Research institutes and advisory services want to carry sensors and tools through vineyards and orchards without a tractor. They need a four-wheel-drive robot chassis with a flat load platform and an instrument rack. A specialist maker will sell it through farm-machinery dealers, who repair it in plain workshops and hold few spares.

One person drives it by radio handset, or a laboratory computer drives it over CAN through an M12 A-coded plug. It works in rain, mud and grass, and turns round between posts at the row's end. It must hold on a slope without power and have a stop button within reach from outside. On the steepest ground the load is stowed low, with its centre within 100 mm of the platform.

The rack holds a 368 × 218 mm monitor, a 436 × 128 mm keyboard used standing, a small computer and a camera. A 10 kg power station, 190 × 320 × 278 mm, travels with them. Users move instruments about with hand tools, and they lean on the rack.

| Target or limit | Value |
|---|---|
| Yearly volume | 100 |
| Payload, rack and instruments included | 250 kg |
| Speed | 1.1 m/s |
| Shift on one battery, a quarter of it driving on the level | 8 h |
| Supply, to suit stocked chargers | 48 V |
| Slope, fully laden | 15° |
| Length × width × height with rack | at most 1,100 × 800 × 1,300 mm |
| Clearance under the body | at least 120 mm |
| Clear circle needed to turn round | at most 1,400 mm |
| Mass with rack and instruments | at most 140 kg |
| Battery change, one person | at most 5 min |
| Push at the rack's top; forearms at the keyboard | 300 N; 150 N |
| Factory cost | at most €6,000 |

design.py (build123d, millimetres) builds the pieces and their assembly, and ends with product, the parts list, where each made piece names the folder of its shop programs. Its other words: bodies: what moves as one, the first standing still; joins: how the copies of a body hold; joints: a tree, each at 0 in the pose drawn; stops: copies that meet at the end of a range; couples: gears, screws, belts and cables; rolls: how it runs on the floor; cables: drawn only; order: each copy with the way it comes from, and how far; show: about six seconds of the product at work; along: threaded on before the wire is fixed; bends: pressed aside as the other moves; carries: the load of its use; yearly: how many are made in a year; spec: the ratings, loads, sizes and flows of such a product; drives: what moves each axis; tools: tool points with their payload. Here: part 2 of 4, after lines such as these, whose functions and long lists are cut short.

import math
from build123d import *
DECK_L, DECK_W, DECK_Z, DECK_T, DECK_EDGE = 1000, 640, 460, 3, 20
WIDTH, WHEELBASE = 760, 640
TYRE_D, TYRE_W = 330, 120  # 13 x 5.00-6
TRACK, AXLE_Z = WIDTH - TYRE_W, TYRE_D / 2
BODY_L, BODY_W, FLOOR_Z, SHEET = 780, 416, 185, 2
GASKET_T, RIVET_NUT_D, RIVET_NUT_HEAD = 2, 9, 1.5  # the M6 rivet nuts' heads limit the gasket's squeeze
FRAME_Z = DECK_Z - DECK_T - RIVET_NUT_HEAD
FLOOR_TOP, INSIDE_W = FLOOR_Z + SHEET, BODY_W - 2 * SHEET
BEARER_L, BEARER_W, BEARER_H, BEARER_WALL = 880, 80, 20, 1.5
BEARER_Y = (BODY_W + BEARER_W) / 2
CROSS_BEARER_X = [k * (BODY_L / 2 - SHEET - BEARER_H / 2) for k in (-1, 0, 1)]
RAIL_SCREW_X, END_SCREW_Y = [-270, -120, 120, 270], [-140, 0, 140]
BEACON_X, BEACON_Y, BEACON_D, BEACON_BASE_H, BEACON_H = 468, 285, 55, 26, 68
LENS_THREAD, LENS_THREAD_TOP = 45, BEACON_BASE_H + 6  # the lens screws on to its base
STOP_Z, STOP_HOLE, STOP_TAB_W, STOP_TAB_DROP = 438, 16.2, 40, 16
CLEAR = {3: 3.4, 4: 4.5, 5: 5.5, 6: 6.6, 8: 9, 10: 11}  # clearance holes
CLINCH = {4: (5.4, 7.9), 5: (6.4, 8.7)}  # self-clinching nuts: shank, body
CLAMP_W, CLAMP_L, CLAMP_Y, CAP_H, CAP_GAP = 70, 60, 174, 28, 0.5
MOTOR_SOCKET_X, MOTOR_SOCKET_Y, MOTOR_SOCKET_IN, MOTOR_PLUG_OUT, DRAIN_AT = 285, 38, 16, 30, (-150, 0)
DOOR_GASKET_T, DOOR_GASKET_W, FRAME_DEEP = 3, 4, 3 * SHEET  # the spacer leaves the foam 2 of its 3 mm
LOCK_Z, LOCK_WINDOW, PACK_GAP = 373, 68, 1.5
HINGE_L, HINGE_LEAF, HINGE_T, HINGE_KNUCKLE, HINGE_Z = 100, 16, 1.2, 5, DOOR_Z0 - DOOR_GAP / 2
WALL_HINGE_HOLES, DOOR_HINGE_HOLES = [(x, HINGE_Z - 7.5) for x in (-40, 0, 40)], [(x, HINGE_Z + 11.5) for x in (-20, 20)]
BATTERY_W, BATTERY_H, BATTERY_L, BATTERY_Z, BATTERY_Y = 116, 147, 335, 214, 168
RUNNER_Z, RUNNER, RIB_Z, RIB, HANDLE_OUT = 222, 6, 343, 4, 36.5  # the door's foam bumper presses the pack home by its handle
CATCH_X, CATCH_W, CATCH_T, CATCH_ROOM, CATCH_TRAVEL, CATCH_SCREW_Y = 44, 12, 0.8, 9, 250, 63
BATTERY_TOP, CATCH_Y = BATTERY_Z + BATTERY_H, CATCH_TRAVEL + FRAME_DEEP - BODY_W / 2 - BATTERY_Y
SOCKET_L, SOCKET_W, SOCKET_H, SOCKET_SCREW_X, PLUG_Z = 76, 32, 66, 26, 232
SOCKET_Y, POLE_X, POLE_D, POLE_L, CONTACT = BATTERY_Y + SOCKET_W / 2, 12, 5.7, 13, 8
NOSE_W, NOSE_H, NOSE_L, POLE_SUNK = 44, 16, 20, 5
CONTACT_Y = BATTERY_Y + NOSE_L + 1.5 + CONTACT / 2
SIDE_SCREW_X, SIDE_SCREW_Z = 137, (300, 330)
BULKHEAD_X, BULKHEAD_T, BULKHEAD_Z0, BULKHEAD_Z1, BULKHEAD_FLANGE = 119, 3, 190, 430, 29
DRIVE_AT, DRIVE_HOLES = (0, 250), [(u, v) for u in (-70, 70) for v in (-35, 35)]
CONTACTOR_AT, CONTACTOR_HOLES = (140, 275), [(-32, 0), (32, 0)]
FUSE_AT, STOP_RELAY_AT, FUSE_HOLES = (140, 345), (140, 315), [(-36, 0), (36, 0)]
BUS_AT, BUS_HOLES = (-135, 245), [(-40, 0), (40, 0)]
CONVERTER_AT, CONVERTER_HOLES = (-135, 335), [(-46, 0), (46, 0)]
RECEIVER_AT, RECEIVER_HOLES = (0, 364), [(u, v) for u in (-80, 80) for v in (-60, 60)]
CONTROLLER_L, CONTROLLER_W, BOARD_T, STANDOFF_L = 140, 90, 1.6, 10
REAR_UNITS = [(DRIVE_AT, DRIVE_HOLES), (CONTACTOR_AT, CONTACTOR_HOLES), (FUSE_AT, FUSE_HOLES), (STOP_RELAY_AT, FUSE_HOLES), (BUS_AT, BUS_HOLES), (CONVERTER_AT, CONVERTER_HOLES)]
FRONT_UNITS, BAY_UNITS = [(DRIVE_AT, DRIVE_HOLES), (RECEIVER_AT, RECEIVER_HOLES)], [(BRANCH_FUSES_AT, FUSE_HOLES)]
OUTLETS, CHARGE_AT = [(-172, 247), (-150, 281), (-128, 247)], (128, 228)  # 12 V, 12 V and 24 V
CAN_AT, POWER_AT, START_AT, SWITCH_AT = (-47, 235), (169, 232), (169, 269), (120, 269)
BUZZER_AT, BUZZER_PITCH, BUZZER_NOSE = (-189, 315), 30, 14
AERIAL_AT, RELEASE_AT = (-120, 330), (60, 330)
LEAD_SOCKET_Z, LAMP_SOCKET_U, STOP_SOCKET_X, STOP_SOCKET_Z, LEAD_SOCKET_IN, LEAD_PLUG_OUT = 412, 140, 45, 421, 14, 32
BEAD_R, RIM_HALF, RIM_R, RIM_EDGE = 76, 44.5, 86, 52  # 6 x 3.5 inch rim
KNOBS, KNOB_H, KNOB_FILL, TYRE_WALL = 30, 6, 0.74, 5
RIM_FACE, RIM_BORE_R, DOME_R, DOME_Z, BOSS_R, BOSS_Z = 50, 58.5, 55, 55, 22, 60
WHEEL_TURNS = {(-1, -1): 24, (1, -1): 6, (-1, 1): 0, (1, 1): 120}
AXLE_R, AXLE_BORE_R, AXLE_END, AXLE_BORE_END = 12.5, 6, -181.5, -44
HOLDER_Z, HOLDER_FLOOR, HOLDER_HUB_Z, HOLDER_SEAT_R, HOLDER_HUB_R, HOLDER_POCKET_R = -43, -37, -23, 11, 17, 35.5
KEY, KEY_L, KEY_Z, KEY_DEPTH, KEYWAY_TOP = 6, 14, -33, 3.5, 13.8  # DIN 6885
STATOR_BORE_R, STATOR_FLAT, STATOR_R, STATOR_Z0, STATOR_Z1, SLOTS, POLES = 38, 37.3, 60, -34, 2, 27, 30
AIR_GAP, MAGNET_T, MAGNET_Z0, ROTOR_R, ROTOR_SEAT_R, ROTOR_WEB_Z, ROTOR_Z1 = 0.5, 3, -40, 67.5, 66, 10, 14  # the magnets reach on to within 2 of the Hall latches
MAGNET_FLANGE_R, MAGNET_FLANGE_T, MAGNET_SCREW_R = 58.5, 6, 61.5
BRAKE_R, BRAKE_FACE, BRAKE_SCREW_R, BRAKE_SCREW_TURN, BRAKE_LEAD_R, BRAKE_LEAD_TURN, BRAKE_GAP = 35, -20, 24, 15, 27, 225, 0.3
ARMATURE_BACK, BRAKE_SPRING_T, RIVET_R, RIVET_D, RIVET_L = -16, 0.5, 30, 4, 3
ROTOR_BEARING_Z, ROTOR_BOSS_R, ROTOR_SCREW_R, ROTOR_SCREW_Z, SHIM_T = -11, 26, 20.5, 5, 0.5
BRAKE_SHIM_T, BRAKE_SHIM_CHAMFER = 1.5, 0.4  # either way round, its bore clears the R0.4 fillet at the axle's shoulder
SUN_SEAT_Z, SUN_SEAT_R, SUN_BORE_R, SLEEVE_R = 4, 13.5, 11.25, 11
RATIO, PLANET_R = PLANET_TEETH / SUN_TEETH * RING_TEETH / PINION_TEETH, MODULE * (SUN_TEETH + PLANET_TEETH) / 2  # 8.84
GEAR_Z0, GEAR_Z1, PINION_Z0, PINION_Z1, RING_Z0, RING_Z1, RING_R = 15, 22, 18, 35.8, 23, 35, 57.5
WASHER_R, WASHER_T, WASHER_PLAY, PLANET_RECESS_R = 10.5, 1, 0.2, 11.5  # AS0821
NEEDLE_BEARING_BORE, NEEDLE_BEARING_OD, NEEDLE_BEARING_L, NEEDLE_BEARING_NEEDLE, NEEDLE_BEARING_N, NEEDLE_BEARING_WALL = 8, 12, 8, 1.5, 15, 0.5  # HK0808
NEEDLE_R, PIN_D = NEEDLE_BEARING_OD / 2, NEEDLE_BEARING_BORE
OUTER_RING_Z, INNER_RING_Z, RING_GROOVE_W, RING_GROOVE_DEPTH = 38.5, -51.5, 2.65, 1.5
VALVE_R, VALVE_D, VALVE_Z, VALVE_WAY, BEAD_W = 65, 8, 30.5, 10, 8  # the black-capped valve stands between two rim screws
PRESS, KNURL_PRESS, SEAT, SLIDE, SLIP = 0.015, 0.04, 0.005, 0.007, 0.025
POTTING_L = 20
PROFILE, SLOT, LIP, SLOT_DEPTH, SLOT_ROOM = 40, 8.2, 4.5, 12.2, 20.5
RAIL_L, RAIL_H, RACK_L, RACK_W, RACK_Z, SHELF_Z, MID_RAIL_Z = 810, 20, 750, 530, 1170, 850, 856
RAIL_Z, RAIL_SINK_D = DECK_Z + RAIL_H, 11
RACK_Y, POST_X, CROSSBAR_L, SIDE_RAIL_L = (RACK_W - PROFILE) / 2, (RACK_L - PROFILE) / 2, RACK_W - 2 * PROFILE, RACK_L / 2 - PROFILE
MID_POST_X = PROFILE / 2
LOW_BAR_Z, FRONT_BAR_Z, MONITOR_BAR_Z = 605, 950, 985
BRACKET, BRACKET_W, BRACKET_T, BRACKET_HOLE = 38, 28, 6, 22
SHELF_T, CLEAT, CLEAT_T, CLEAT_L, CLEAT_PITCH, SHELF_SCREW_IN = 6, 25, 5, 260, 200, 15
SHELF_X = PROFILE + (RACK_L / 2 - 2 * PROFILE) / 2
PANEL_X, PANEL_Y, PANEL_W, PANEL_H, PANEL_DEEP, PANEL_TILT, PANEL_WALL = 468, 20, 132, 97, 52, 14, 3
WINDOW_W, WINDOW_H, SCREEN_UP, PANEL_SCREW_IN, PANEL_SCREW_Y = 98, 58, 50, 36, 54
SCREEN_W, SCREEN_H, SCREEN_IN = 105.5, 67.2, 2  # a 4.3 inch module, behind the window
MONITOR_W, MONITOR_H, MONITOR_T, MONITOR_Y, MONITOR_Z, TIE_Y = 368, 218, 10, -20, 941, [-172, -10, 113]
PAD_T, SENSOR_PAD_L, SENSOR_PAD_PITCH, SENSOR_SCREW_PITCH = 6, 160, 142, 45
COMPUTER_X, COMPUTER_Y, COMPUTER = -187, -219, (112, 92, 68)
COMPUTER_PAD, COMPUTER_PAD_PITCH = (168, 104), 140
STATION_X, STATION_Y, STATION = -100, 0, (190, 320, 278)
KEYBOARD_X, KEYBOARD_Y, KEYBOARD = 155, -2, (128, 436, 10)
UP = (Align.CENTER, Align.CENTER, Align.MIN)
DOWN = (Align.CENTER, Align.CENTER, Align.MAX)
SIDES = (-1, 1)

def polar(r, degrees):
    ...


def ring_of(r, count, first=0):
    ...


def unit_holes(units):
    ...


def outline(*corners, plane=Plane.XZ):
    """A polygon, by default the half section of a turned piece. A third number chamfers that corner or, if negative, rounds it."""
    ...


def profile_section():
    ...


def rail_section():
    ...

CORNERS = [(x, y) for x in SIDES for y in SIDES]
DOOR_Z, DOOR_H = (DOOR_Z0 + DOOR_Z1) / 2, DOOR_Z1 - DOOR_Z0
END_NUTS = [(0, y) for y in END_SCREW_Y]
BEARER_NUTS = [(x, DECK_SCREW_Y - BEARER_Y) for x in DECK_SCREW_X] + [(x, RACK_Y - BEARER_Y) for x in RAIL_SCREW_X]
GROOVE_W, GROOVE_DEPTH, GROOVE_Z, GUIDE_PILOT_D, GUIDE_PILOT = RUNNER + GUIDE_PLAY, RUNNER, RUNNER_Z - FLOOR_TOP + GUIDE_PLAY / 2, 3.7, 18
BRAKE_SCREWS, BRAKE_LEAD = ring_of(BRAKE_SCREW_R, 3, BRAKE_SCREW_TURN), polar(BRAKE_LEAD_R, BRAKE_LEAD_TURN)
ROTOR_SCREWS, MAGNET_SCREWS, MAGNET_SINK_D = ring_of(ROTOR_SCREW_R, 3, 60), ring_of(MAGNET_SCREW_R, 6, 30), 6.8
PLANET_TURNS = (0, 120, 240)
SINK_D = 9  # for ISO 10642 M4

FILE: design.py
def casing_section(inset=0, bead=0):
    """The tyre's casing, or what lies inset inside it, with its foot bead narrower than the rim."""
    crown, half = TYRE_D / 2 - KNOB_H - inset, TYRE_W / 2 - inset
    foot, shoulder = RIM_HALF - bead, (146 - 0.75 * inset, 50 - 0.7 * inset)
    with BuildSketch(Plane.XZ) as section:
        with BuildLine():
            Polyline((RIM_R + 1, foot), (BEAD_R, foot), (BEAD_R, -foot), (RIM_R + 1, -foot))
            for k in SIDES:
                ThreePointArc((RIM_R + 1, k * foot), (119, k * (half - 0.1)), (shoulder[0], k * shoulder[1]))
            ThreePointArc(shoulder, (crown, 0), (shoulder[0], -shoulder[1]))
        make_face()
    return section.sketch


KNOB_ROWS = [[(155, -8), (165, -7), (165, 7), (155, 8)], [(155, 11), (164.3, 13), (161.3, 28), (152, 27.5)],
             [(151, 30.5), (159.8, 34), (153.4, 48), (145, 45)], [(143, 47.5), (150.5, 53), (137, 59.5), (130, 59.5), (128, 55)]]  # from the crown to the shoulder


def make_tyre():
    with BuildPart() as tyre:
        revolve(casing_section(), Axis.Z)
        knobs = []
        for row, corners in enumerate(KNOB_ROWS):
            for side in SIDES if row else (1,):
                with BuildPart(mode=Mode.PRIVATE) as knob:
                    revolve(outline(*[(r, side * z) for r, z in corners]), Axis.Z, KNOB_FILL * 360 / KNOBS)
                knobs += [Rot(0, 0, (k + row / 2 - KNOB_FILL / 2) * 360 / KNOBS) * knob.part for k in range(KNOBS)]
        add(knobs)
        revolve(casing_section(TYRE_WALL, BEAD_W), Axis.Z, mode=Mode.SUBTRACT)
        for k in SIDES:  # the beads' heels
            revolve(outline((BEAD_R, k * RIM_HALF), (BEAD_R, k * (RIM_HALF - 2)), (BEAD_R + 2, k * RIM_HALF)), Axis.Z, mode=Mode.SUBTRACT)
    return tyre.part


def make_inner_tube():
    with BuildPart() as tube:
        revolve(casing_section(TYRE_WALL, BEAD_W), Axis.Z)
        revolve(offset(casing_section(TYRE_WALL, BEAD_W), -1.5, mode=Mode.PRIVATE), Axis.Z, mode=Mode.SUBTRACT)
        with Locations(Location((BEAD_R - 1, 0, VALVE_Z), (0, 90, 0))):
            Cylinder(VALVE_D / 2, 4, align=UP, mode=Mode.SUBTRACT)
    return tube.part


def make_valve():
    """Bent, with an 8V1 thread under its cap."""
    r, cap = VALVE_D / 2, RIM_FACE + 1
    with BuildPart() as valve:
        revolve(outline((0, VALVE_Z - r - 0.5), (r, VALVE_Z - r - 0.5, -1), (r, cap), (r + 0.7, cap), (r + 0.7, BOSS_Z - 1, -1.5), (0, BOSS_Z - 1)), Axis.Z)
        with Locations(Location((0, 0, VALVE_Z), (0, 90, 0))):
            Cylinder(r - 0.5, BEAD_R - VALVE_R, align=UP)
        with Locations(Location((BEAD_R + 1.5 - VALVE_R, 0, VALVE_Z), (0, 90, 0))):
            Cylinder(r, 6, align=DOWN)
    return valve.part


TOOTH_W, YOKE_R = 5, 42


def make_stator_core():
    with BuildPart() as core:
        with BuildSketch(Plane.XY.offset(STATOR_Z0)):
            Circle(YOKE_R)
            with PolarLocations(YOKE_R - 1, SLOTS):
                Rectangle(STATOR_R - YOKE_R, TOOTH_W, align=(Align.MIN, Align.CENTER))
            with PolarLocations(STATOR_R - 0.5, SLOTS):
                Rectangle(3, 11.5)
            Circle(STATOR_R, mode=Mode.INTERSECT)
            Circle(STATOR_BORE_R, mode=Mode.SUBTRACT)
            with Locations((STATOR_FLAT, 0)):
                Rectangle(2, 16, align=(Align.MIN, Align.CENTER))
        extrude(amount=STATOR_Z1 - STATOR_Z0)
        revolve(outline((STATOR_BORE_R, STATOR_Z0), (STATOR_BORE_R + 0.5, STATOR_Z0), (STATOR_BORE_R, STATOR_Z0 + 0.5)), Axis.Z, mode=Mode.SUBTRACT)
    return core.part


WINDING_OUT = 7


def make_winding():
    stack = STATOR_Z1 - STATOR_Z0
    with BuildPart() as winding:
        with BuildPart(mode=Mode.PRIVATE) as coil:
            with BuildSketch(Plane.YZ.offset(YOKE_R + 0.5)):
                with Locations((0, STATOR_Z0 + stack / 2)):
                    SlotOverall(stack + 2 * WINDING_OUT, 9.4, rotation=90)
                    Rectangle(TOOTH_W, stack, mode=Mode.SUBTRACT)
            extrude(amount=STATOR_R - YOKE_R - 3.5)
        with PolarLocations(0, SLOTS):
            add(coil.part)
        revolve(outline((41, STATOR_Z0 - 5), (44, STATOR_Z0 - 5), (44, STATOR_Z0 - 2), (41, STATOR_Z0 - 2)), Axis.Z)  # the links between the coils
    return winding.part


def make_magnet_ring():
    bore, flange, lip = STATOR_R + AIR_GAP, ROTOR_WEB_Z - MAGNET_FLANGE_T, ROTOR_WEB_Z + 3
    with BuildPart() as ring:
        revolve(outline((bore + MAGNET_T, MAGNET_Z0), (ROTOR_R, MAGNET_Z0), (ROTOR_R, lip), (ROTOR_SEAT_R, lip, 0.3), (ROTOR_SEAT_R, ROTOR_WEB_Z), (MAGNET_FLANGE_R, ROTOR_WEB_Z),
                        (MAGNET_FLANGE_R, flange), (bore + MAGNET_T, flange)), Axis.Z)
        with Locations(*[(x, y, ROTOR_WEB_Z) for x, y in MAGNET_SCREWS]):
            Cylinder(1.5, MAGNET_FLANGE_T - 0.5, align=DOWN, mode=Mode.SUBTRACT)  # M3
        with BuildSketch(Plane.XY.offset(MAGNET_Z0)):
            with PolarLocations(bore + MAGNET_T / 2 + 0.25, POLES):
                Rectangle(MAGNET_T + 0.5, 11)
        extrude(amount=STATOR_Z1 + 1 - MAGNET_Z0)
    return ring.part


def make_brake_magnet():
    with BuildPart() as magnet:
        revolve(outline((HOLDER_HUB_R + 0.05, HOLDER_FLOOR, 0.5), (BRAKE_R, HOLDER_FLOOR, 0.5), (BRAKE_R, BRAKE_FACE), (HOLDER_HUB_R + 0.05, BRAKE_FACE)), Axis.Z)
        with Locations(*[(x, y, HOLDER_FLOOR) for x, y in BRAKE_SCREWS]):
            Cylinder(2, 8, align=UP, mode=Mode.SUBTRACT)
    return magnet.part


ARMATURE_RIVETS, FLANGE_RIVETS, FLANGE_FACE = ring_of(RIVET_R, 3, 60), ring_of(RIVET_R, 3), ARMATURE_BACK + BRAKE_SPRING_T


def make_brake_armature():
    """Without current the magnet pulls it across the gap."""
    with BuildPart() as armature:
        revolve(outline((HOLDER_HUB_R, BRAKE_FACE + BRAKE_GAP), (BRAKE_R, BRAKE_FACE + BRAKE_GAP), (BRAKE_R, ARMATURE_BACK, 0.5), (HOLDER_HUB_R, ARMATURE_BACK)), Axis.Z)
        with Locations(*ARMATURE_RIVETS):
            Hole(RIVET_D / 2)
    return armature.part


def make_brake_spring():
    """A flat ring, riveted to armature and flange in turn: stiff in torsion, soft along the axis."""
    with BuildPart() as spring:
        with BuildSketch(Plane.XY.offset(ARMATURE_BACK)):
            Circle(RIVET_R + RIVET_D)
            Circle(RIVET_R - RIVET_D, mode=Mode.SUBTRACT)
        extrude(amount=BRAKE_SPRING_T)
        for rivets, z, align in ((ARMATURE_RIVETS, ARMATURE_BACK, DOWN), (FLANGE_RIVETS, FLANGE_FACE, UP)):
            with Locations(*[(x, y, z) for x, y in rivets]):
                Cylinder(RIVET_D / 2, RIVET_L, align=align)
    return spring.part


def make_brake_flange():
    """It is screwed to the rotor hub on the bench, and retains the rotor bearings' outer rings."""
    lip = ROTOR_BEARING_Z + 2
    with BuildPart() as flange:
        revolve(outline((14.5, FLANGE_FACE), (BRAKE_R - 1, FLANGE_FACE), (BRAKE_R - 1, ROTOR_BEARING_Z), (ROTOR_BOSS_R + 2, ROTOR_BEARING_Z), (ROTOR_BOSS_R + 2, lip), (ROTOR_BOSS_R, lip, 0.3),
                        (ROTOR_BOSS_R, ROTOR_BEARING_Z), (14.5, ROTOR_BEARING_Z)), Axis.Z)
        with Locations(*ROTOR_SCREWS):
            Hole(2)  # M4
        with Locations(*[(x, y, FLANGE_FACE) for x, y in FLANGE_RIVETS]):
            Cylinder(RIVET_D / 2, RIVET_L, align=UP, mode=Mode.SUBTRACT)
    return flange.part


def make_shaft_seal():
    """The dust lip lies at z = 0.5, the sprung lip at 5."""
    r = AXLE_R
    return turned((r + 1.5, 0), (20, 0), (20, 7, 0.5), (18.3, 7), (18.3, 1.8), (15.3, 1.8), (15.3, 6), (13.3, 6), (r, 5), (r, 4.5), (r + 1.5, 2), (r + 1.5, 1.4), (r, 0.7), (r, 0.3))


def make_shim():
    return turned((10 + SLIP, 0), (SLEEVE_R, 0), (SLEEVE_R, SHIM_T), (10 + SLIP, SHIM_T))


def make_brake_shim():
    return turned((10 + SLIP, 0, BRAKE_SHIM_CHAMFER), (SLEEVE_R, 0), (SLEEVE_R, BRAKE_SHIM_T), (10 + SLIP, BRAKE_SHIM_T, BRAKE_SHIM_CHAMFER))


def make_planet_washer():
    return turned((PIN_D / 2 + SLIP, 0), (WASHER_R, 0), (WASHER_R, WASHER_T), (PIN_D / 2 + SLIP, WASHER_T))


def make_needle_bearing_cup():
    with BuildPart() as cup:
        Cylinder(NEEDLE_BEARING_OD / 2, NEEDLE_BEARING_L)
        fillet(cup.edges().filter_by(GeomType.CIRCLE), 0.8 * NEEDLE_BEARING_WALL)  # drawn and rolled over
        Cylinder(NEEDLE_BEARING_OD / 2 - NEEDLE_BEARING_WALL, NEEDLE_BEARING_L - 2 * NEEDLE_BEARING_WALL, mode=Mode.SUBTRACT)
        Cylinder(NEEDLE_BEARING_BORE / 2 + 0.2 * NEEDLE_BEARING_NEEDLE, NEEDLE_BEARING_L, mode=Mode.SUBTRACT)  # the lips keep the cage in
    return Pos(0, 0, NEEDLE_BEARING_L / 2) * cup.part


def make_needle_bearing_needles():
    middle, room = (NEEDLE_BEARING_BORE + NEEDLE_BEARING_NEEDLE) / 2, NEEDLE_BEARING_L - 2 * NEEDLE_BEARING_WALL
    with BuildPart() as needles:
        Cylinder(middle + 0.25 * NEEDLE_BEARING_NEEDLE, room - 0.2)  # the cage
        Cylinder(middle - 0.2 * NEEDLE_BEARING_NEEDLE, room, mode=Mode.SUBTRACT)
        with PolarLocations(middle, NEEDLE_BEARING_N):
            Cylinder(NEEDLE_BEARING_NEEDLE / 2 - 0.01, room - 0.4 * NEEDLE_BEARING_NEEDLE - 0.6)
    return Pos(0, 0, NEEDLE_BEARING_L / 2) * needles.part


# A motor's cable, and where its cores lie in the axle's bore
MOTOR_CABLE_D, SHEATH_END, PHASE_D, HALL_LEAD_D, BRAKE_CORD_D = 8, -62, 2.4, 3, 2.4
PHASES_AT, HALL_LEAD_AT, BRAKE_CORD_AT = [(1.5, 2.5 * k) for k in (-1, 0, 1)], (-2, 1.7), (-2, -1.7)


def make_potting():
    """It shuts the axle's bore round the cable."""
    with BuildPart() as potting:
        with BuildSketch(Plane.XY.offset(AXLE_END + 1)):
            Circle(AXLE_BORE_R - SLIP)
            Circle(MOTOR_CABLE_D / 2, mode=Mode.SUBTRACT)
        extrude(amount=POTTING_L)
    return potting.part


def make_key():
    with BuildPart() as key:
        with BuildSketch():
            SlotOverall(KEY_L, KEY)
        extrude(amount=KEY)
    return key.part


# ======== Rack

def profile(length):
    with BuildPart() as bar:
        extrude(profile_section(), length)
    return bar.part


TALL_POST_L, SHORT_POST_L = RACK_Z - RAIL_Z, SHELF_Z - PROFILE - RAIL_Z


def make_tall_post():
    return profile(TALL_POST_L)


def make_short_post():
    return profile(SHORT_POST_L)


def make_side_rail():
    return profile(SIDE_RAIL_L)


def make_crossbar():
    return profile(CROSSBAR_L)


def make_base_rail():
    with BuildPart() as rail:
        extrude(Plane.YZ * rail_section(), RAIL_L / 2, both=True)
        with Locations(*[(x, 0, RAIL_H) for x in RAIL_SCREW_X]):
            CounterBoreHole(CLEAR[6] / 2, RAIL_SINK_D / 2, SLOT_DEPTH)
    return rail.part


CLEAT_SCREW_DOWN = PROFILE / 2 - SHELF_T


def make_shelf_cleat():
    with BuildPart() as cleat:
        extrude(outline((0, 0), (CLEAT, 0), (CLEAT, -CLEAT_T), (CLEAT_T, -CLEAT_T), (CLEAT_T, -CLEAT), (0, -CLEAT), plane=Plane.YZ), CLEAT_L / 2, both=True)
        for k in SIDES:
            with Locations(Location((k * CLEAT_PITCH / 2, 0, -CLEAT_SCREW_DOWN), (90, 0, 0))):
                Hole(CLEAR[8] / 2, CLEAT_T)
            with Locations((k * CLEAT_PITCH / 4, SHELF_SCREW_IN, 0)):
                Hole(2, CLEAT_T)  # M4
    return cleat.part


SHELF_SCREWS = [(x * CLEAT_PITCH / 4, y * (CROSSBAR_L / 2 - SHELF_SCREW_IN)) for x, y in CORNERS]


def make_shelf():
    with BuildPart() as shelf:
        with BuildSketch():
            RectangleRounded(SIDE_RAIL_L - PROFILE - 1, CROSSBAR_L - 1, 2)
        extrude(amount=-SHELF_T)
        with Locations(*SHELF_SCREWS):
            CounterSinkHole(CLEAR[4] / 2, SINK_D / 2, counter_sink_angle=90)
    return shelf.part


def pad(size, pitch, offset=0):
    """A unit is screwed to it from below; it is then screwed to a slot that lies offset from its middle."""
    with BuildPart() as plate:
        with BuildSketch():
            RectangleRounded(*size, 4)
            with Locations((-pitch / 2, offset), (pitch / 2, offset)):
                Circle(CLEAR[5] / 2, mode=Mode.SUBTRACT)
        extrude(amount=PAD_T)
        with Locations(*[Location((k * SENSOR_SCREW_PITCH / 2, 0, 0), (180, 0, 0)) for k in SIDES]):
            CounterSinkHole(CLEAR[4] / 2, SINK_D / 2, counter_sink_angle=90)
    return plate.part


def make_sensor_pad():
    return pad((SENSOR_PAD_L, PROFILE), SENSOR_PAD_PITCH)


def make_computer_pad():
    return pad(COMPUTER_PAD, COMPUTER_PAD_PITCH, -RACK_Y - COMPUTER_Y)


PANEL_FACE = Plane(origin=(0, 0, 0), x_dir=(0, 1, 0), z_dir=(polar(1, PANEL_TILT)[0], 0, polar(1, PANEL_TILT)[1]))


def make_panel_housing():
    lean, w = math.tan(math.radians(PANEL_TILT)), PANEL_WALL
    with BuildPart() as housing:
        extrude(outline((0, 0), (-PANEL_H * lean, PANEL_H, -4), (6 - PANEL_DEEP, PANEL_H, -4), (-PANEL_DEEP, 0)), PANEL_W / 2, both=True)
        fillet([e for e in housing.edges() if abs(e.center().Y) > PANEL_W / 2 - 0.1 and e.center().Z > 1], 2)
        extrude(outline((-w - 2, 0), (-w - 2 - (PANEL_H - w) * lean, PANEL_H - w), (6 + w - PANEL_DEEP, PANEL_H - w), (w - PANEL_DEEP, 0)), PANEL_W / 2 - w, both=True, mode=Mode.SUBTRACT)
        for k in SIDES:  # screw bosses
            with Locations((-PANEL_SCREW_IN, k * (PANEL_SCREW_Y + 2))):
                Box(12, 16, 18, align=UP)
            with Locations((-PANEL_SCREW_IN, k * PANEL_SCREW_Y)):
                Cylinder(GUIDE_PILOT_D / 2, 18, align=UP, mode=Mode.SUBTRACT)
        with Locations(PANEL_FACE * Pos(0, SCREEN_UP)):
            Box(WINDOW_W, WINDOW_H, 12, mode=Mode.SUBTRACT)
        with Locations(PANEL_FACE * Pos(0, SCREEN_UP, -SCREEN_IN)):
            Box(SCREEN_W + 0.8, SCREEN_H + 0.8, 6, align=DOWN, mode=Mode.SUBTRACT)  # the module is bonded into this rebate from inside
    return housing.part


# ======== Standard parts

PITCH = {3: 0.5, 4: 0.7, 5: 0.8, 6: 1, 8: 1.25, 10: 1.5}
KEY_AF = {3: 2, 4: 2.5, 5: 3, 6: 4, 8: 5}


def shank(d, length):
    tip = min(0.12 * d, 0.6)
    return [(0, -length), (d / 2 - tip, -length), (d / 2, tip - length)]


def screw(section, af, top, deep):
    with BuildPart() as part:
        revolve(section, Axis.Z)
        with BuildSketch(Plane.XY.offset(top)):
            RegularPolygon(af / 2, 6, major_radius=False)
        extrude(amount=-deep, mode=Mode.SUBTRACT)
    return part.part


def make_cap_screw(d, length):
    head, af = {3: (5.5, 2.5), 4: (7, 3), 6: (10, 5), 10: (16, 8)}[d]
    return screw(outline(*shank(d, length), (d / 2, 0), (head / 2, 0), (head / 2, d, 0.09 * d), (0, d)), af, d, 0.55 * d)


def make_button_screw(d, length):
    r, h, flat = {3: 5.7, 4: 7.6, 5: 9.5, 6: 10.5, 8: 14}[d] / 2, 0.55 * d, 0.38 * d
    with BuildSketch(Plane.XZ) as section:
        with BuildLine():
            Polyline((flat, h), (0, h), *shank(d, length), (d / 2, 0), (r, 0), (r, 0.15 * h))
            RadiusArc((flat, h), (r, 0.15 * h), d)
        make_face()
    return screw(section.sketch, KEY_AF[d], h, 0.6 * h)


def make_countersunk_screw(d, length):
    return screw(outline(*shank(d, length), (d / 2, -0.62 * d), (1.12 * d, 0), (0, 0)), KEY_AF[d], 0, 0.44 * d)


def make_tapping_screw():
    with BuildPart() as part:
        revolve(outline((0, -16), (0.5, -16), (2.4, -12.2), (2.4, 0), (4.55, 0), (4.55, 4, -1.7), (0, 4)), Axis.Z)
        with Locations((0, 0, 4)):
            Box(4.8, 1, 4.3, mode=Mode.SUBTRACT)
            Box(1, 4.8, 4.3, mode=Mode.SUBTRACT)
    return part.part


def turned(*corners):
    with BuildPart() as part:
        revolve(outline(*corners), Axis.Z)
    return part.part


def make_clinch_nut(d):
    neck, body = CLINCH[d]
    return turned((d / 2, -0.9), (neck / 2, -0.9), (neck / 2, 0), (body / 2, 0), (body / 2, 2), (d / 2, 2))


def make_standoff():
    return turned((1.5, 0), (2.1, 0), (2.1, STANDOFF_L), (1.5, STANDOFF_L))


def make_tube_plug():
    w, h = BEARER_W - 2 * BEARER_WALL + 0.1, BEARER_H - 2 * BEARER_WALL + 0.1  # over its ribs
    with BuildPart() as plug:
        with BuildSketch(Plane.YZ):
            RectangleRounded(BEARER_W, BEARER_H, 2 * BEARER_WALL)
        extrude(amount=3)
        with BuildSketch(Plane.YZ):
            RectangleRounded(w, h, BEARER_WALL)
            RectangleRounded(w - 4, h - 4, 1, mode=Mode.SUBTRACT)
        extrude(amount=-12)
    return plug.part


def make_rivet_nut():
    return turned((3, -14), (4.5, -14, 0.4), (4.5, 0), (6.5, 0), (6.5, RIVET_NUT_HEAD), (3.6, RIVET_NUT_HEAD), (3.6, -7.5), (3, -7.5))


def make_bearing_inner(d, outside, width, edge):
    r = d / 2 + 0.16 * (outside - d)
    return turned((d / 2, 0, edge), (r, 0), (r, width), (d / 2, width, edge))


def make_bearing_outer(d, outside, width, edge):
    lip, race = d / 2 + 0.16 * (outside - d) + 0.1, outside / 2 - 0.16 * (outside - d)
    return turned((lip, 0.3), (race, 0.3), (race, 0), (outside / 2, 0, edge), (outside / 2, width, edge), (race, width), (race, width - 0.3), (lip, width - 0.3))


def make_circlip(groove, t, lug, back, hole, wide, gap):
    inner, across = groove / 2, gap / 2 + wide / 2
    with BuildPart() as ring:
        with BuildSketch():
            with Locations((0, 0.2 * back)):
                Circle(inner + 0.8 * back)
            with Locations((-across, -0.6 * inner), (across, -0.6 * inner)):
                Rectangle(wide, inner + lug, align=(Align.CENTER, Align.MAX))
            Circle(inner + lug, mode=Mode.INTERSECT)
            Circle(inner, mode=Mode.SUBTRACT)
            Rectangle(gap, inner + 2 * lug, align=(Align.CENTER, Align.MAX), mode=Mode.SUBTRACT)
            down = math.sqrt((inner + lug - hole) ** 2 - across**2)
            with Locations((-across, -down), (across, -down)):
                Circle(hole / 2, mode=Mode.SUBTRACT)
        extrude(amount=t)
    return ring.part


def make_o_ring(spigot_r):
    with BuildPart() as ring:
        Torus(spigot_r - RING_GROOVE_DEPTH + 1, 1)
    return ring.part


def make_slot_nut(d):
    """Its shoulders bear under the slot's lips on z = 0, and a sprung ball keeps it in place."""
    half = [(3.9, 1.2), (3.9, 0), (6.75, 0), (6.75, -4), (4.35, -6.4)]
    with BuildPart() as nut:
        extrude(outline(*half, *[(-y, z) for y, z in reversed(half)], plane=Plane.YZ.offset(-8)), 22, dir=(1, 0, 0))
        with Locations((11.65, 0, LIP - SLOT_DEPTH + 1.75)):
            Sphere(1.75)
        Hole(d / 2)
    return nut.part


def make_bracket():
    """Die-cast corner bracket: its backs lie on x = 0 and z = 0."""
    b, t = BRACKET, BRACKET_T
    with BuildPart() as bracket:
        extrude(outline((0, 0, 2), (b, 0), (b, t), (t, b), (0, b)), BRACKET_W / 2, both=True)
        with Locations((t, 0, t)):
            Box(b, BRACKET_W - 6, b, align=(Align.MIN, Align.CENTER, Align.MIN), mode=Mode.SUBTRACT)
        with Locations((BRACKET_HOLE, 0, 0), Location((0, 0, BRACKET_HOLE), (0, 90, 0))):
            Hole(CLEAR[8] / 2, t)
    return bracket.part


def make_panel_nut(d, af, h):
    with BuildPart() as nut:
        with BuildSketch():
            RegularPolygon(af / 2, 6, major_radius=False)
            Circle(d / 2, mode=Mode.SUBTRACT)
        extrude(amount=-h)
    return nut.part


def make_gland(d, af, bore):
    with BuildPart() as gland:
        with BuildSketch():
            RegularPolygon(af / 2, 6, major_radius=False)
        extrude(amount=3.5)
        with BuildSketch(Plane.XY.offset(5.5)):
            RegularPolygon(af / 2, 6, major_radius=False)
        extrude(amount=9)
        revolve(outline((0, -8), (d / 2, -8), (d / 2, 6), (af / 2 - 0.2, 6), (af / 2 - 0.2, d + 7, -3), (0, d + 7)), Axis.Z)
        Hole(bore / 2)
    return gland.part


def make_grommet(hole, bore, t):
    r = hole / 2
    return turned((bore / 2, 2, -0.4), (r + 2.5, 2, -0.8), (r + 2.5, 0), (r, 0), (r, -t), (r + 2.5, -t), (r + 2.5, -t - 2, -0.8), (bore / 2, -t - 2, -0.4))


def make_bumper():
    return block((30, 20, 4), 2)


def hinge_leaf(side, knuckles, holes):
    """The leaves' backs lie on z = 0, and the pin runs along x."""
    r, step = HINGE_KNUCKLE / 2, HINGE_L / 5
    with BuildPart() as leaf:
        with Locations((0, side * (r + 0.2 + HINGE_LEAF) / 2)):
            Box(HINGE_L, HINGE_LEAF - r - 0.2, HINGE_T, align=UP)
        for k in knuckles:
            with Locations((k * step, side * r)):
                Box(step - 0.2, 2 * r, HINGE_T, align=UP)
            with Locations(Location((k * step, 0, r), (0, 90, 0))):
                Cylinder(r, step - 0.2)
        with Locations(Location((0, 0, r), (0, 90, 0))):
            Cylinder(1.25 if side < 0 else 1.3, HINGE_L - 0.2, mode=Mode.ADD if side < 0 else Mode.SUBTRACT)
        with Locations(*[(x, z - HINGE_Z) for x, z in holes]):
            Hole(CLEAR[4] / 2)
    return leaf.part


def make_fixed_leaf():
    return hinge_leaf(-1, (-2, 0, 2), WALL_HINGE_HOLES)


def make_moving_leaf():
    return hinge_leaf(1, (-1, 1), DOOR_HINGE_HOLES)


def make_lock_barrel():
    with BuildPart() as barrel:
        Cylinder(9.5, 16, align=DOWN)
        Box(19, 16, 32, mode=Mode.INTERSECT)
        revolve(outline((0, 0), (11.5, 0), (11.5, 2.5, 1), (0, 2.5)), Axis.Z)
        Hole(6.55)
    return barrel.part


CAM_Z, CAM_T, CAM_SQUARE = -16.2, 2, 7


def make_lock_plug():
    with BuildPart() as plug:
        revolve(outline((0, 2.5), (6.5, 2.5), (6.5, CAM_Z), (0, CAM_Z)), Axis.Z)
        with Locations((0, 0, CAM_Z - CAM_T)):
            Box(CAM_SQUARE, CAM_SQUARE, CAM_T, align=UP)
            Cylinder(2.5, 11.5, align=UP, mode=Mode.SUBTRACT)
        Box(2.3, 7.8, 11, mode=Mode.SUBTRACT)  # keyway
    return plug.part


def make_lock_cam():
    """It is cranked, and the gasket holds it against the back of the door frame."""
    grip = FRAME_DEEP
    with BuildPart() as cam:
        extrude(outline((-8, CAM_Z), (13.2, CAM_Z), (13.2, -grip), (29, -grip), (29, -grip - CAM_T), (13.2 + CAM_T, -grip - CAM_T), (13.2 + CAM_T, CAM_Z - CAM_T), (-8, CAM_Z - CAM_T)), 7, both=True)
        Box(CAM_SQUARE, CAM_SQUARE, 40, mode=Mode.SUBTRACT)
        for k in SIDES:  # ramps that draw the door on to its gasket
            extrude(outline((k * 7, -grip), (k * 2, -grip), (k * 7, -grip - 1.5), plane=Plane.YZ), 30, dir=(1, 0, 0), mode=Mode.SUBTRACT)
    return cam.part


# ======== Bought electrics. Each is drawn with its seat on z = 0.

def block(size, radius, holes=(), hole_d=CLEAR[4], more=(), less=()):
    """A rounded plate or case with fixing holes, and boxes (x, y, z, size) added to it or sunk into it."""
    with BuildPart() as part:
        with BuildSketch():
            RectangleRounded(size[0], size[1], radius)
        extrude(amount=size[2])
        for boxes, mode in ((more, Mode.ADD), (less, Mode.SUBTRACT)):
            for x, y, z, box in boxes:
                with Locations((x, y, z)):
                    Box(*box, align=UP, mode=mode)
        if holes:
            with Locations(*holes):
                Hole(hole_d / 2)
    return part.part


EAR_T, DRIVE_H, PLUG_H = 3, 34, 10


def make_drive():
    return block((150, 97, EAR_T), 3, DRIVE_HOLES, more=[(0, 0, 0, (128, 97, DRIVE_H))], less=[(u, -30, DRIVE_H - 5, (4, 37, 5)) for u in range(-56, 57, 8)])


def make_drive_plug():
    """Keyed, pluggable terminal block: three phases, Hall lead and brake; or supply and bus."""
    return block((46, 12, PLUG_H), 1, more=[(0, 6, 0, (6, 3, PLUG_H))])


def make_contactor():
    with BuildPart() as contactor:
        add(block((78, 22, EAR_T), 8, CONTACTOR_HOLES))
        revolve(outline((0, 0), (24, 0), (24, 46, -3), (0, 46)), Axis.Z)
        with Locations((-12, 0, 46), (12, 0, 46)):
            Cylinder(6, 8, align=UP)
        with Locations((0, 16, 46)):
            Box(10, 6, 8, align=UP)
    return contactor.part


def make_fuse_holder():
    return block((84, 28, EAR_T), 4, FUSE_HOLES, more=[(0, 0, 0, (60, 28, 22))] + [(u, 0, 22, (12, 12, 6)) for u in (-21, 21)])


def make_branch_fuses():
    return block((84, 24, EAR_T), 4, FUSE_HOLES, more=[(0, 0, 0, (60, 24, 22))] + [(24 * u, 6 * v, 22, (8, 8, 6)) for u, v in CORNERS])


def make_stop_relay():
    return block((84, 24, EAR_T), 4, FUSE_HOLES, more=[(0, 0, 0, (60, 24, 22))] + [(u, 0, 22, (10, 20, 6)) for u in (-22, 22)])


def make_bus_block():
    return block((92, 76, EAR_T), 4, BUS_HOLES, more=[(0, 0, 0, (66, 76, 16)), (0, 0, 16, (4, 76, 12))] + [(u, 0, 16, (14, 70, 8)) for u in (-18, 18)])


def make_converter():
    return block((104, 74, EAR_T), 4, CONVERTER_HOLES, more=[(0, 0, 0, (78, 74, 32))], less=[(u, 0, 26, (4, 36, 6)) for u in range(-32, 33, 8)])


def make_receiver():
    return block((180, 130, EAR_T), 8, RECEIVER_HOLES, more=[(0, 0, 0, (180, 108, 22)), (-32, 28, 22, (116, 52, 8)), (-70, 30, 30, (8, 8, 8)), (0, -35, 22, (130, 22, 8))])

def make_battery():
    """Its plug end lies on y = 0. Runners carry it in the guides, and a rib on one side keys it."""
    with BuildPart() as battery:
        with BuildSketch(Plane.XZ):
            with Locations((0, BATTERY_Z + BATTERY_H / 2)):
                RectangleRounded(BATTERY_W, BATTERY_H, 6)
        extrude(amount=BATTERY_L)
        chamfer(battery.edges().group_by(Axis.Y)[-1], 4)
        for x, z, wide in ((0, RUNNER_Z, BATTERY_W + 2 * RUNNER), (BATTERY_W / 4, RIB_Z, BATTERY_W / 2 + 2 * RIB)):
            with BuildSketch(Plane.XY.offset(z - RUNNER / 2)) as runner:
                with Locations((x, -4)):
                    Rectangle(wide, BATTERY_L - 4, align=(Align.CENTER, Align.MAX))
                chamfer(runner.vertices(), 4)
            extrude(amount=RUNNER)
        with Locations((0, 0, PLUG_Z)):
            Box(NOSE_W, NOSE_L, NOSE_H, align=(Align.CENTER, Align.MIN, Align.CENTER))
        chamfer(battery.edges().group_by(Axis.Y)[-1], 2)
        with Locations(*[Location((k * POLE_X, NOSE_L - POLE_SUNK, PLUG_Z), (-90, 0, 0)) for k in SIDES]):  # the live poles are sleeves, sunk out of a finger's reach
            Cylinder(POLE_D / 2 + 0.25, POLE_SUNK, align=UP, mode=Mode.SUBTRACT)
            Cylinder(CONTACT / 2, POLE_L, align=DOWN, mode=Mode.SUBTRACT)
        with BuildSketch(Plane.XY.offset(DOOR_Z - 8)):
            with Locations((0, -BATTERY_L)):
                RectangleRounded(104, 2 * HANDLE_OUT, 12)
                RectangleRounded(88, 2 * HANDLE_OUT - 14, 6, mode=Mode.SUBTRACT)
        extrude(amount=16)
        with Locations((0, -BATTERY_L / 2 - 20, BATTERY_TOP)):  # a sunk grip for the second hand
            Box(60, 100, 30, align=DOWN, mode=Mode.SUBTRACT)
            Box(16, 100, 8, align=DOWN)
        with Locations((CATCH_X, CATCH_Y + 20, BATTERY_TOP)):
            Box(CATCH_W + 1, 100, CATCH_ROOM, align=DOWN, mode=Mode.SUBTRACT)
        with Locations((CATCH_X, CATCH_Y + CATCH_SCREW_Y, BATTERY_TOP - CATCH_ROOM)):
            Cylinder(2, 8, align=DOWN, mode=Mode.SUBTRACT)  # M4
    return battery.part


def make_battery_catch():
    """A leaf that ducks under the door frame on the way in, and stops the pack on the way out until a thumb presses its tab."""
    floor, hook, tab, t = BATTERY_TOP - CATCH_ROOM, BATTERY_TOP + PACK_GAP + 4, BATTERY_TOP - 1, CATCH_T
    leaf = [(68, floor), (58, floor), (t, hook - t), (t, tab), (-26, tab), (-26, tab + t), (0, tab + t), (0, hook), (t, hook), (58, floor + t), (68, floor + t)]
    with BuildPart() as catch:
        extrude(outline(*leaf, plane=Plane.YZ), CATCH_W / 2, both=True)
        with Locations((0, CATCH_SCREW_Y, floor)):
            Hole(CLEAR[4] / 2)
    return catch.part


def make_battery_socket():
    """Its mouth has a lead-in, and leaves the battery's nose 1 mm of play all round."""
    mouth = Plane.XZ.offset(SOCKET_W / 2)
    with BuildPart() as socket:
        rooms = [(k * POLE_X, CONTACT_Y - SOCKET_Y, PLUG_Z - FLOOR_TOP - 6, (CONTACT, CONTACT, SOCKET_H)) for k in SIDES]
        add(block((SOCKET_L, SOCKET_W, SOCKET_H), 3, less=rooms))
        with BuildSketch(mouth):
            with Locations((0, PLUG_Z - FLOOR_TOP)):
                Rectangle(NOSE_W + 2, NOSE_H + 2)
        extrude(amount=-NOSE_L - 1.5, mode=Mode.SUBTRACT)
        chamfer(socket.faces().sort_by(Axis.Y)[0].inner_wires()[0].edges(), 2)
        with Locations((-SOCKET_SCREW_X, 0), (SOCKET_SCREW_X, 0)):
            Cylinder(2, 12, align=UP, mode=Mode.SUBTRACT)
    return socket.part


def make_battery_pole():
    return turned((POLE_D / 2, 0), (CONTACT / 2, 0), (CONTACT / 2, -POLE_L), (POLE_D / 2, -POLE_L))


def make_socket_contact():
    """Its pin lies on z = 0 and ends inside the socket's mouth; its top takes the cable's lug."""
    with BuildPart() as contact:
        with Locations((0, 0, -6)):
            Box(CONTACT, CONTACT, FLOOR_TOP + SOCKET_H - PLUG_Z + 6, align=UP)
        revolve(outline((0, 0), (POLE_D / 2, 0), (POLE_D / 2, -NOSE_L - 1.5, 1), (0, -NOSE_L - 1.5), plane=Plane.XY), Axis.Y)
    return contact.part


def make_outlet(poles):
    """Each voltage has its own number of poles and its own keys, so no plug fits another socket."""
    with BuildPart() as outlet:
        revolve(outline((0, -20), (6.5, -20), (6.5, -12), (8.5, -12), (8.5, 0), (12.5, 0), (12.5, 3), (9.5, 3), (9.5, 13), (7, 13), (7, 4), (0, 4)), Axis.Z)
        with Locations((0, 0, 4)):
            with PolarLocations(3.5, poles):
                Cylinder(1, 8, align=DOWN, mode=Mode.SUBTRACT)
            with PolarLocations(7, 2, 90, 80 * poles):
                Box(2.4, 2, 8, align=UP)
    return outlet.part


def make_outlet_cap():
    with BuildPart() as cap:
        revolve(outline((9.5, 4), (12.5, 4), (12.5, 18, -2), (7, 18), (7, 17), (0, 17), (0, 13), (9.5, 13)), Axis.Z)
        with PolarLocations(13, 10):
            Cylinder(1.3, 40, mode=Mode.SUBTRACT)
    return cap.part


def make_can_socket():
    return turned((0, -19), (4.2, -19), (4.2, -15), (8, -15), (8, 0), (10, 0), (10, 4, 0.5), (6, 4), (6, -5), (0, -5))


def make_can_plug():
    return turned((0, -5), (6, -5), (6, 4), (7.5, 4), (7.5, 14, 0.5), (6.5, 14), (6.5, 28), (4, 40), (0, 40))


def make_lead_socket():
    return turned((0, -LEAD_SOCKET_IN), (4, -LEAD_SOCKET_IN), (4, -10), (6, -10), (6, 0), (8, 0), (8, 3, 0.5), (4, 3), (4, -4), (0, -4))


def make_lead_plug():
    return turned((0, -4), (4, -4), (4, 3), (5, 3), (5, 12, 0.5), (4.5, 12), (4.5, 24), (3, LEAD_PLUG_OUT), (0, LEAD_PLUG_OUT))


def make_release_cap():
    return turned((0, -4), (4, -4), (4, 3), (6, 3), (6, 9, 1), (0, 9))


def make_motor_socket():
    return turned((0, -MOTOR_SOCKET_IN), (6, -MOTOR_SOCKET_IN), (6, -10), (8, -10), (8, 0), (11, 0), (11, 3, 0.5), (6.5, 3), (6.5, -6), (0, -6))


def make_motor_plug():
    """Angled and keyed. Its cable leaves toward +y, level with the axle."""
    with BuildPart() as plug:
        revolve(outline((0, -6), (6.5, -6, 0.5), (6.5, 3), (9, 3), (9, 29, -3), (0, 29)), Axis.Z)
        with Locations(Location((0, 0, FLOOR_Z - AXLE_Z), (-90, 0, 0))):
            Cylinder(6, MOTOR_PLUG_OUT, align=UP)
    return plug.part


def make_drain():
    return turned((2, -10), (6, -10), (6, 0), (8.5, 0), (8.5, 6, 1.5), (0, 6), (0, 3), (2, 3))


def make_button_body():
    return turned((0, -30), (8, -30), (8, -16), (9.5, -16), (9.5, 0), (11, 0), (11, 2, 0.8), (8.55, 2), (8.55, -8), (0, -8))


def make_button_cap():
    return turned((0, -6), (8.5, -6), (8.5, 2.3, 0.3), (0, 2.3))


def make_main_switch():
    return turned((0, -34), (17, -34, 2), (17, -SHEET), (11, -SHEET), (11, 5), (4.05, 5), (4.05, -5), (6.05, -5), (6.05, -8), (0, -8))


def make_switch_knob():
    with BuildPart() as knob:
        revolve(outline((0, -8), (6, -8), (6, -5.1), (4, -5.1), (4, 5.1), (10.5, 5.1), (10.5, 9, 1), (0, 9)), Axis.Z)
        with BuildSketch(Plane.XY.offset(9)):
            SlotOverall(21, 6, rotation=90)
        extrude(amount=8)
    return knob.part


def make_buzzer():
    with BuildPart() as buzzer:
        with BuildSketch():
            SlotCenterToCenter(BUZZER_PITCH, 10, rotation=90)
            Circle(12)
            with Locations((0, -BUZZER_PITCH / 2), (0, BUZZER_PITCH / 2)):
                Circle(2, mode=Mode.SUBTRACT)
        extrude(amount=7)
        Cylinder(11.5, 16, align=UP)
        revolve(outline((2, 0), (BUZZER_NOSE / 2, 0), (BUZZER_NOSE / 2, -SHEET - 2, 0.5), (2, -SHEET - 2)), Axis.Z)  # its mouth stands through the wall
    return buzzer.part


def make_aerial():
    return turned((0, -12), (6, -12), (6, 0), (14, 0), (14, 6), (11, 34, -6), (0, 34))


def make_stop_body():
    return turned((0, -22), (7.5, -22), (7.5, -10), (8, -10), (8, 0), (12, 0), (12, 5, 1), (5.05, 5), (5.05, -8), (0, -8))


def make_stop_head():
    return turned((0, -4), (5, -4), (5, 9), (9, 9), (15, 13), (15, 21, -5), (0, 22))


def make_beacon_base():
    r = BEACON_D / 2
    return turned((3, -14), (6, -14), (6, 0), (r - 2, 0), (r - 2, BEACON_BASE_H), (LENS_THREAD / 2, BEACON_BASE_H), (LENS_THREAD / 2, LENS_THREAD_TOP), (0, LENS_THREAD_TOP), (0, 0), (3, 0))


def make_beacon_lens():
    r = BEACON_D / 2
    return turned((r, BEACON_BASE_H), (r, BEACON_H, -10), (0, BEACON_H), (0, BEACON_H - 2), (r - 2, BEACON_H - 2, -8), (r - 2, LENS_THREAD_TOP),
                  (LENS_THREAD / 2, LENS_THREAD_TOP), (LENS_THREAD / 2, BEACON_BASE_H))


def make_touch_screen():
    return block((SCREEN_W, SCREEN_H, 4), 0.5, more=[(0, 0, -5, (SCREEN_W - 8, SCREEN_H - 8, 5))])


# ======== What the rack carries

def make_monitor():
    return block((MONITOR_W, MONITOR_H, MONITOR_T), 4, less=[(0, 3, MONITOR_T - 1, (MONITOR_W - 20, MONITOR_H - 22, 1))])


def make_monitor_glass():
    return block((MONITOR_W - 22.5, MONITOR_H - 24.5, 0.8), 0.5)


def make_monitor_plug():
    return block((30, 20, 9), 3)


def make_tie():
    """It runs round the monitor and the two crossbars behind it."""
    t, front, under, top = 1.2, PROFILE + MONITOR_T, MONITOR_BAR_Z - PROFILE, MONITOR_Z + MONITOR_H
    way = [(0, under, -1), (PROFILE, MONITOR_Z), (front, MONITOR_Z), (front, top), (PROFILE, RACK_Z, -1), (0, RACK_Z, -1)]
    with BuildPart() as tie:
        extrude(offset(outline(*way), t, mode=Mode.PRIVATE), 2.4, both=True)
        with Locations((PROFILE / 2, 0, RACK_Z)):
            Box(7, 8, 6, align=UP)
        extrude(outline(*way), 4, both=True, mode=Mode.SUBTRACT)
    return tie.part


def tapped_case(size, radius, less=()):
    with BuildPart() as case:
        add(block(size, radius, less=less))
        with Locations((-SENSOR_SCREW_PITCH / 2, 0), (SENSOR_SCREW_PITCH / 2, 0)):
            Cylinder(2, 8, align=UP, mode=Mode.SUBTRACT)
    return case.part


def make_computer():
    l, w = COMPUTER[:2]
    return tapped_case(COMPUTER, 3, [(x, -w / 2, 4, (5, 2, 6)) for x in (-20, -8, 4)] + [(l / 2, y, 28, (6, 13, 6)) for y in (22, 38)])


def make_aerial_socket():
    return turned((0, 0), (5.5, 0), (5.5, 2), (3.2, 2), (3.2, 7), (0, 7))


def make_camera():
    with BuildPart() as camera:
        with BuildSketch(Plane.XZ):
            with Locations((0, 14.5)):
                RectangleRounded(124, 29, 12)
        extrude(amount=13, both=True)
        with Locations(*[Location((x, 13, 14.5), (90, 0, 0)) for x in (-47.5, -11, 18, 47.5)]):
            Hole(5, 1.5)  # lenses
        with Locations((-SENSOR_SCREW_PITCH / 2, 0), (SENSOR_SCREW_PITCH / 2, 0)):
            Cylinder(2, 8, align=UP, mode=Mode.SUBTRACT)
    return camera.part


def make_inertial_unit():
    return tapped_case((84, 38, 28), 3)


GRILLE_W, GRILLE_H, GRILLE_Z = 180, 138, 122


def make_power_station():
    w, l, h = STATION
    with BuildPart() as station:
        half = [(w / 2 - 22, 0, -12), (w / 2, 36, -20), (w / 2, 205, -24), (16, h, -10)]
        extrude(outline(*half, *[(-c[0], *c[1:]) for c in reversed(half)]), l / 2, both=True)
        fillet([e for e in station.edges() if abs(e.center().Y) > l / 2 - 0.1], 4)
        with BuildSketch(Plane.YZ):  # the opening under the handle
            with Locations((0, h - 46)):
                RectangleRounded(l - 110, 44, 14)
        extrude(amount=w, both=True, mode=Mode.SUBTRACT)
        with BuildSketch(Plane.YZ.offset(w / 2)):  # the socket panel
            with Locations((0, GRILLE_Z)):
                RectangleRounded(l - 40, 130, 10)
        extrude(amount=-2, mode=Mode.SUBTRACT)
        with BuildSketch(Plane.YZ.offset(w / 2 - 2)):
            with Locations((-100, 85), (-50, 85), (-100, 150)):
                Circle(11)
            with Locations((40, 85), (95, 85)):
                RectangleRounded(38, 38, 4)
        extrude(amount=-6, mode=Mode.SUBTRACT)
    return station.part


def make_station_grille():
    return block((GRILLE_W, GRILLE_H, 3), 12, less=[(x, y, 1, (30, 5, 2)) for x in (-57, -19, 19, 57) for y in range(-56, 57, 14)])


def make_station_display():
    return block((62, 42, 1.5), 3)


def make_keyboard():
    return block(KEYBOARD, 6)


def make_keys():
    step = 19
    keys = [(row, k + 0.25 * (row % 2), 1) for row in range(5) for k in range(14)] + [(5, k, 1) for k in (0, 1, 2, 11, 12, 13)] + [(5, 6.5, 8)]
    keys += [(row, k, 1) for row in (0, 1, 2, 5) for k in (14.6, 15.6, 16.6)] + [(row, k, 1) for row in range(1, 6) for k in (18, 19, 20, 21)]
    with BuildPart() as deck:
        Box(KEYBOARD[0] - 8, KEYBOARD[1] - 8, 2, align=UP)
        with BuildSketch(Plane.XY.offset(2)):
            for row, k, wide in keys:
                with Locations(((row - 2.5) * step, (k - 10.5) * step)):
                    Rectangle(15, wide * step - 4)
        extrude(amount=7)
    return deck.part


def make_mouse():
    with BuildPart() as mouse:
        for z, shift, a, b in ((0, 0, 54, 28), (10, 0, 57, 30), (24, 4, 45, 26), (33, 8, 26, 16), (36, 10, 9, 6)):
            with BuildSketch(Plane.XY.offset(z)):
                with Locations((shift, 0)):
                    Ellipse(a, b)
        loft()
        with Locations(Location((-30, 0, 22), (90, 0, 0))):
            Cylinder(10, 7)  # wheel
    return mouse.part


def make_mouse_mat():
    return block((160, 235, 3), 14)


def make_carton():
    return block((24, 165, 88), 1, less=[(12, 14, 0, (2, 2, 88))])  # with the seam of its flap


def make_power_brick():
    return block((110, 50, 30), 6)


def make_tape_roll():
    return turned((20, 0), (31, 0), (31, 40, 1), (20, 40))


# ======== Places

def facing(at, normal, x_dir):
    return Location(Plane(origin=at, x_dir=x_dir, z_dir=normal))


HALF_TURN, FLIP = Rot(0, 0, 180), Rot(180, 0, 0)
X, Y, Z = Vector(1, 0, 0), Vector(0, 1, 0), Vector(0, 0, 1)
REAR_PLATE, REAR_WALL = facing((BULKHEAD_X, 0, 0), X, Y), facing((BODY_L / 2, 0, 0), X, Y)
FRONT_PLATE, FRONT_WALL = HALF_TURN * REAR_PLATE, HALF_TURN * REAR_WALL
PLATES = [REAR_PLATE, FRONT_PLATE]
NEAR_WALL = facing((0, -BODY_W / 2, 0), -Y, X)
BEHIND = Pos(0, 0, -SHEET)
HUBS = [facing((x * WHEELBASE / 2, y * TRACK / 2, AXLE_Z), y * Y, -y * X) for x, y in CORNERS]
WHEELS = [hub * Rot(0, 0, WHEEL_TURNS[corner]) for hub, corner in zip(HUBS, CORNERS)]
PLANETS = [hub * Rot(0, 0, a) * Pos(PLANET_R, 0) for hub in HUBS for a in PLANET_TURNS]
NEEDLE_BEARINGS = [at * Pos(0, 0, z) for at in PLANETS for z in (PINION_Z0 + 0.2, PINION_Z1 - 0.2 - NEEDLE_BEARING_L)]
ROTOR_BEARINGS = [hub * Pos(0, 0, ROTOR_BEARING_Z + z) for hub in HUBS for z in (0, 7)]
CLAMPS = [Pos(x * WHEELBASE / 2, y * CLAMP_Y, AXLE_Z) for x, y in CORNERS]
BEARERS = [turn * Pos(0, BEARER_Y, FRAME_Z) for turn in (HALF_TURN, Location())]
END_BEARERS = [Pos(x, 0, FRAME_Z) for x in CROSS_BEARER_X[::2]]
RIVET_NUTS = [at * Pos(*hole) for bearers, holes in ((BEARERS, BEARER_NUTS), (END_BEARERS, END_NUTS)) for at in bearers for hole in holes]
HINGE = NEAR_WALL * Pos(0, HINGE_Z)
LOCK = NEAR_WALL * Pos(0, LOCK_Z) * Rot(0, 0, 90)
STOP = facing((0, -DECK_W / 2, STOP_Z), -Y, X)
SIDE_SCREWS = [plate * facing((k * INSIDE_W / 2, z, SIDE_SCREW_X - BULKHEAD_X), k * X, Y) for plate in PLATES for k in SIDES for z in SIDE_SCREW_Z]
BAY_SCREWS = [REAR_PLATE * Pos(*at, -BULKHEAD_T) * FLIP for at in unit_holes(BAY_UNITS)]
UNIT_SCREWS = [plate * Pos(*at) for plate, units in zip(PLATES, (REAR_UNITS, FRONT_UNITS)) for at in unit_holes(units)] + BAY_SCREWS
DRIVE_PLUGS = [(-38, 0), (38, 0), (0, 32)]
MOTOR_SOCKETS = [facing((x * MOTOR_SOCKET_X, y * MOTOR_SOCKET_Y, FLOOR_Z), -Z, -y * X) for x, y in CORNERS]
DRAIN, RELEASE = Pos(*DRAIN_AT, FLOOR_Z) * FLIP, FRONT_WALL * Pos(*RELEASE_AT)
LEAD_SOCKETS = [REAR_WALL * Pos(LAMP_SOCKET_U, LEAD_SOCKET_Z), REAR_WALL * Pos(PANEL_Y, LEAD_SOCKET_Z), FRONT_WALL * Pos(LAMP_SOCKET_U, LEAD_SOCKET_Z), NEAR_WALL * Pos(STOP_SOCKET_X, STOP_SOCKET_Z)]
SOCKETS = [REAR_WALL * Pos(*at) for at in (*OUTLETS, CHARGE_AT)]
BUTTONS = [REAR_WALL * Pos(*at) for at in (POWER_AT, START_AT)]
PANEL = Pos(PANEL_X, PANEL_Y, DECK_Z)

# The rack: posts (x, side); side rails (start x, top, side); crossbars (x, top, the way that their brackets stand)
TALL_POSTS, SHORT_POSTS = [(x, k) for x in (-POST_X, MID_POST_X) for k in SIDES], [(POST_X, k) for k in SIDES]
SIDE_RAILS = [(x, top, k) for x, top in ((-SIDE_RAIL_L, RACK_Z), (-SIDE_RAIL_L, MID_RAIL_Z), (PROFILE, SHELF_Z)) for k in SIDES]
CROSSBARS = [(-POST_X, LOW_BAR_Z, 1), (-POST_X, FRONT_BAR_Z, 1), (-POST_X, RACK_Z - PROFILE, 1), (MID_POST_X, RAIL_Z + PROFILE, 1), (MID_POST_X, MONITOR_BAR_Z, 1), (MID_POST_X, RACK_Z, -1),
             (POST_X, LOW_BAR_Z, 1), (POST_X, SHELF_Z, -1)]
POST_NAMES = {post: f"{kind}-{n + 1}" for kind, posts in (("Tall post", TALL_POSTS), ("Short post", SHORT_POSTS)) for n, post in enumerate(posts)}


def rack_corners():
    """Each bracket: its corner, the way along its bar, the way along its post, and the names of that bar and post."""
    corners = []
    for n, k in enumerate(SIDES):
        for x, way in ((-POST_X, 1), (MID_POST_X, -1), (MID_POST_X, 1), (POST_X, -1)):
            corners.append(((x + way * PROFILE / 2, k * RACK_Y, RAIL_Z), way * X, Z, f"Base rail-{n + 1}", POST_NAMES[x, k]))
    for n, (start, top, k) in enumerate(SIDE_RAILS):
        for x, way in ((start - PROFILE / 2, 1), (MID_POST_X if start < 0 else POST_X, -1)):
            corners.append(((x + way * PROFILE / 2, k * RACK_Y, top - PROFILE), way * X, -Z, f"Side rail-{n + 1}", POST_NAMES[x, k]))
    for n, (x, top, up) in enumerate(CROSSBARS):
        for k in SIDES:
            corners.append(((x, k * CROSSBAR_L / 2, top if up > 0 else top - PROFILE), -k * Y, up * Z, f"Crossbar-{n + 1}", POST_NAMES[x, k]))
    return corners


BRACKETS = [facing(at, up, along) for at, along, up, bar, post in rack_corners()]
CLEATS = [Pos(SHELF_X, 0, SHELF_Z - SHELF_T) * turn * Pos(0, -CROSSBAR_L / 2) for turn in (Location(), HALF_TURN)]
# Each M8 screw of the rack: its place on a profile's face, that profile, and what it clamps
RACK_FIXINGS = [fixing for n, (at, along, up, bar, post) in enumerate(rack_corners())
                for fixing in ((facing(Vector(at) + along * BRACKET_HOLE, up, along), bar, f"Bracket-{n + 1}"), (facing(Vector(at) + up * BRACKET_HOLE, along, -up), post, f"Bracket-{n + 1}"))]
CLEAT_FIXINGS = [(cleat * facing((k * CLEAT_PITCH / 2, 0, -CLEAT_SCREW_DOWN), Y, X), f"Side rail-{n + 5}", f"Shelf cleat-{n + 1}") for n, cleat in enumerate(CLEATS) for k in SIDES]
SENSOR_PADS = [Pos(x, 0, LOW_BAR_Z) * Rot(0, 0, 90) for x in (-POST_X, POST_X)]
COMPUTER_PLACE = Pos(COMPUTER_X, COMPUTER_Y, MID_RAIL_Z)
PAD_FIXINGS = ([(pad_at * Pos(k * SENSOR_PAD_PITCH / 2, 0), bar) for pad_at, bar in zip(SENSOR_PADS, ("Crossbar-1", "Crossbar-7")) for k in SIDES]
               + [(Pos(COMPUTER_X + k * COMPUTER_PAD_PITCH / 2, -RACK_Y, MID_RAIL_Z), "Side rail-3") for k in SIDES])
ON_PAD = Pos(0, 0, PAD_T)
MONITOR = facing((PROFILE, MONITOR_Y, MONITOR_Z + MONITOR_H / 2), X, Y)
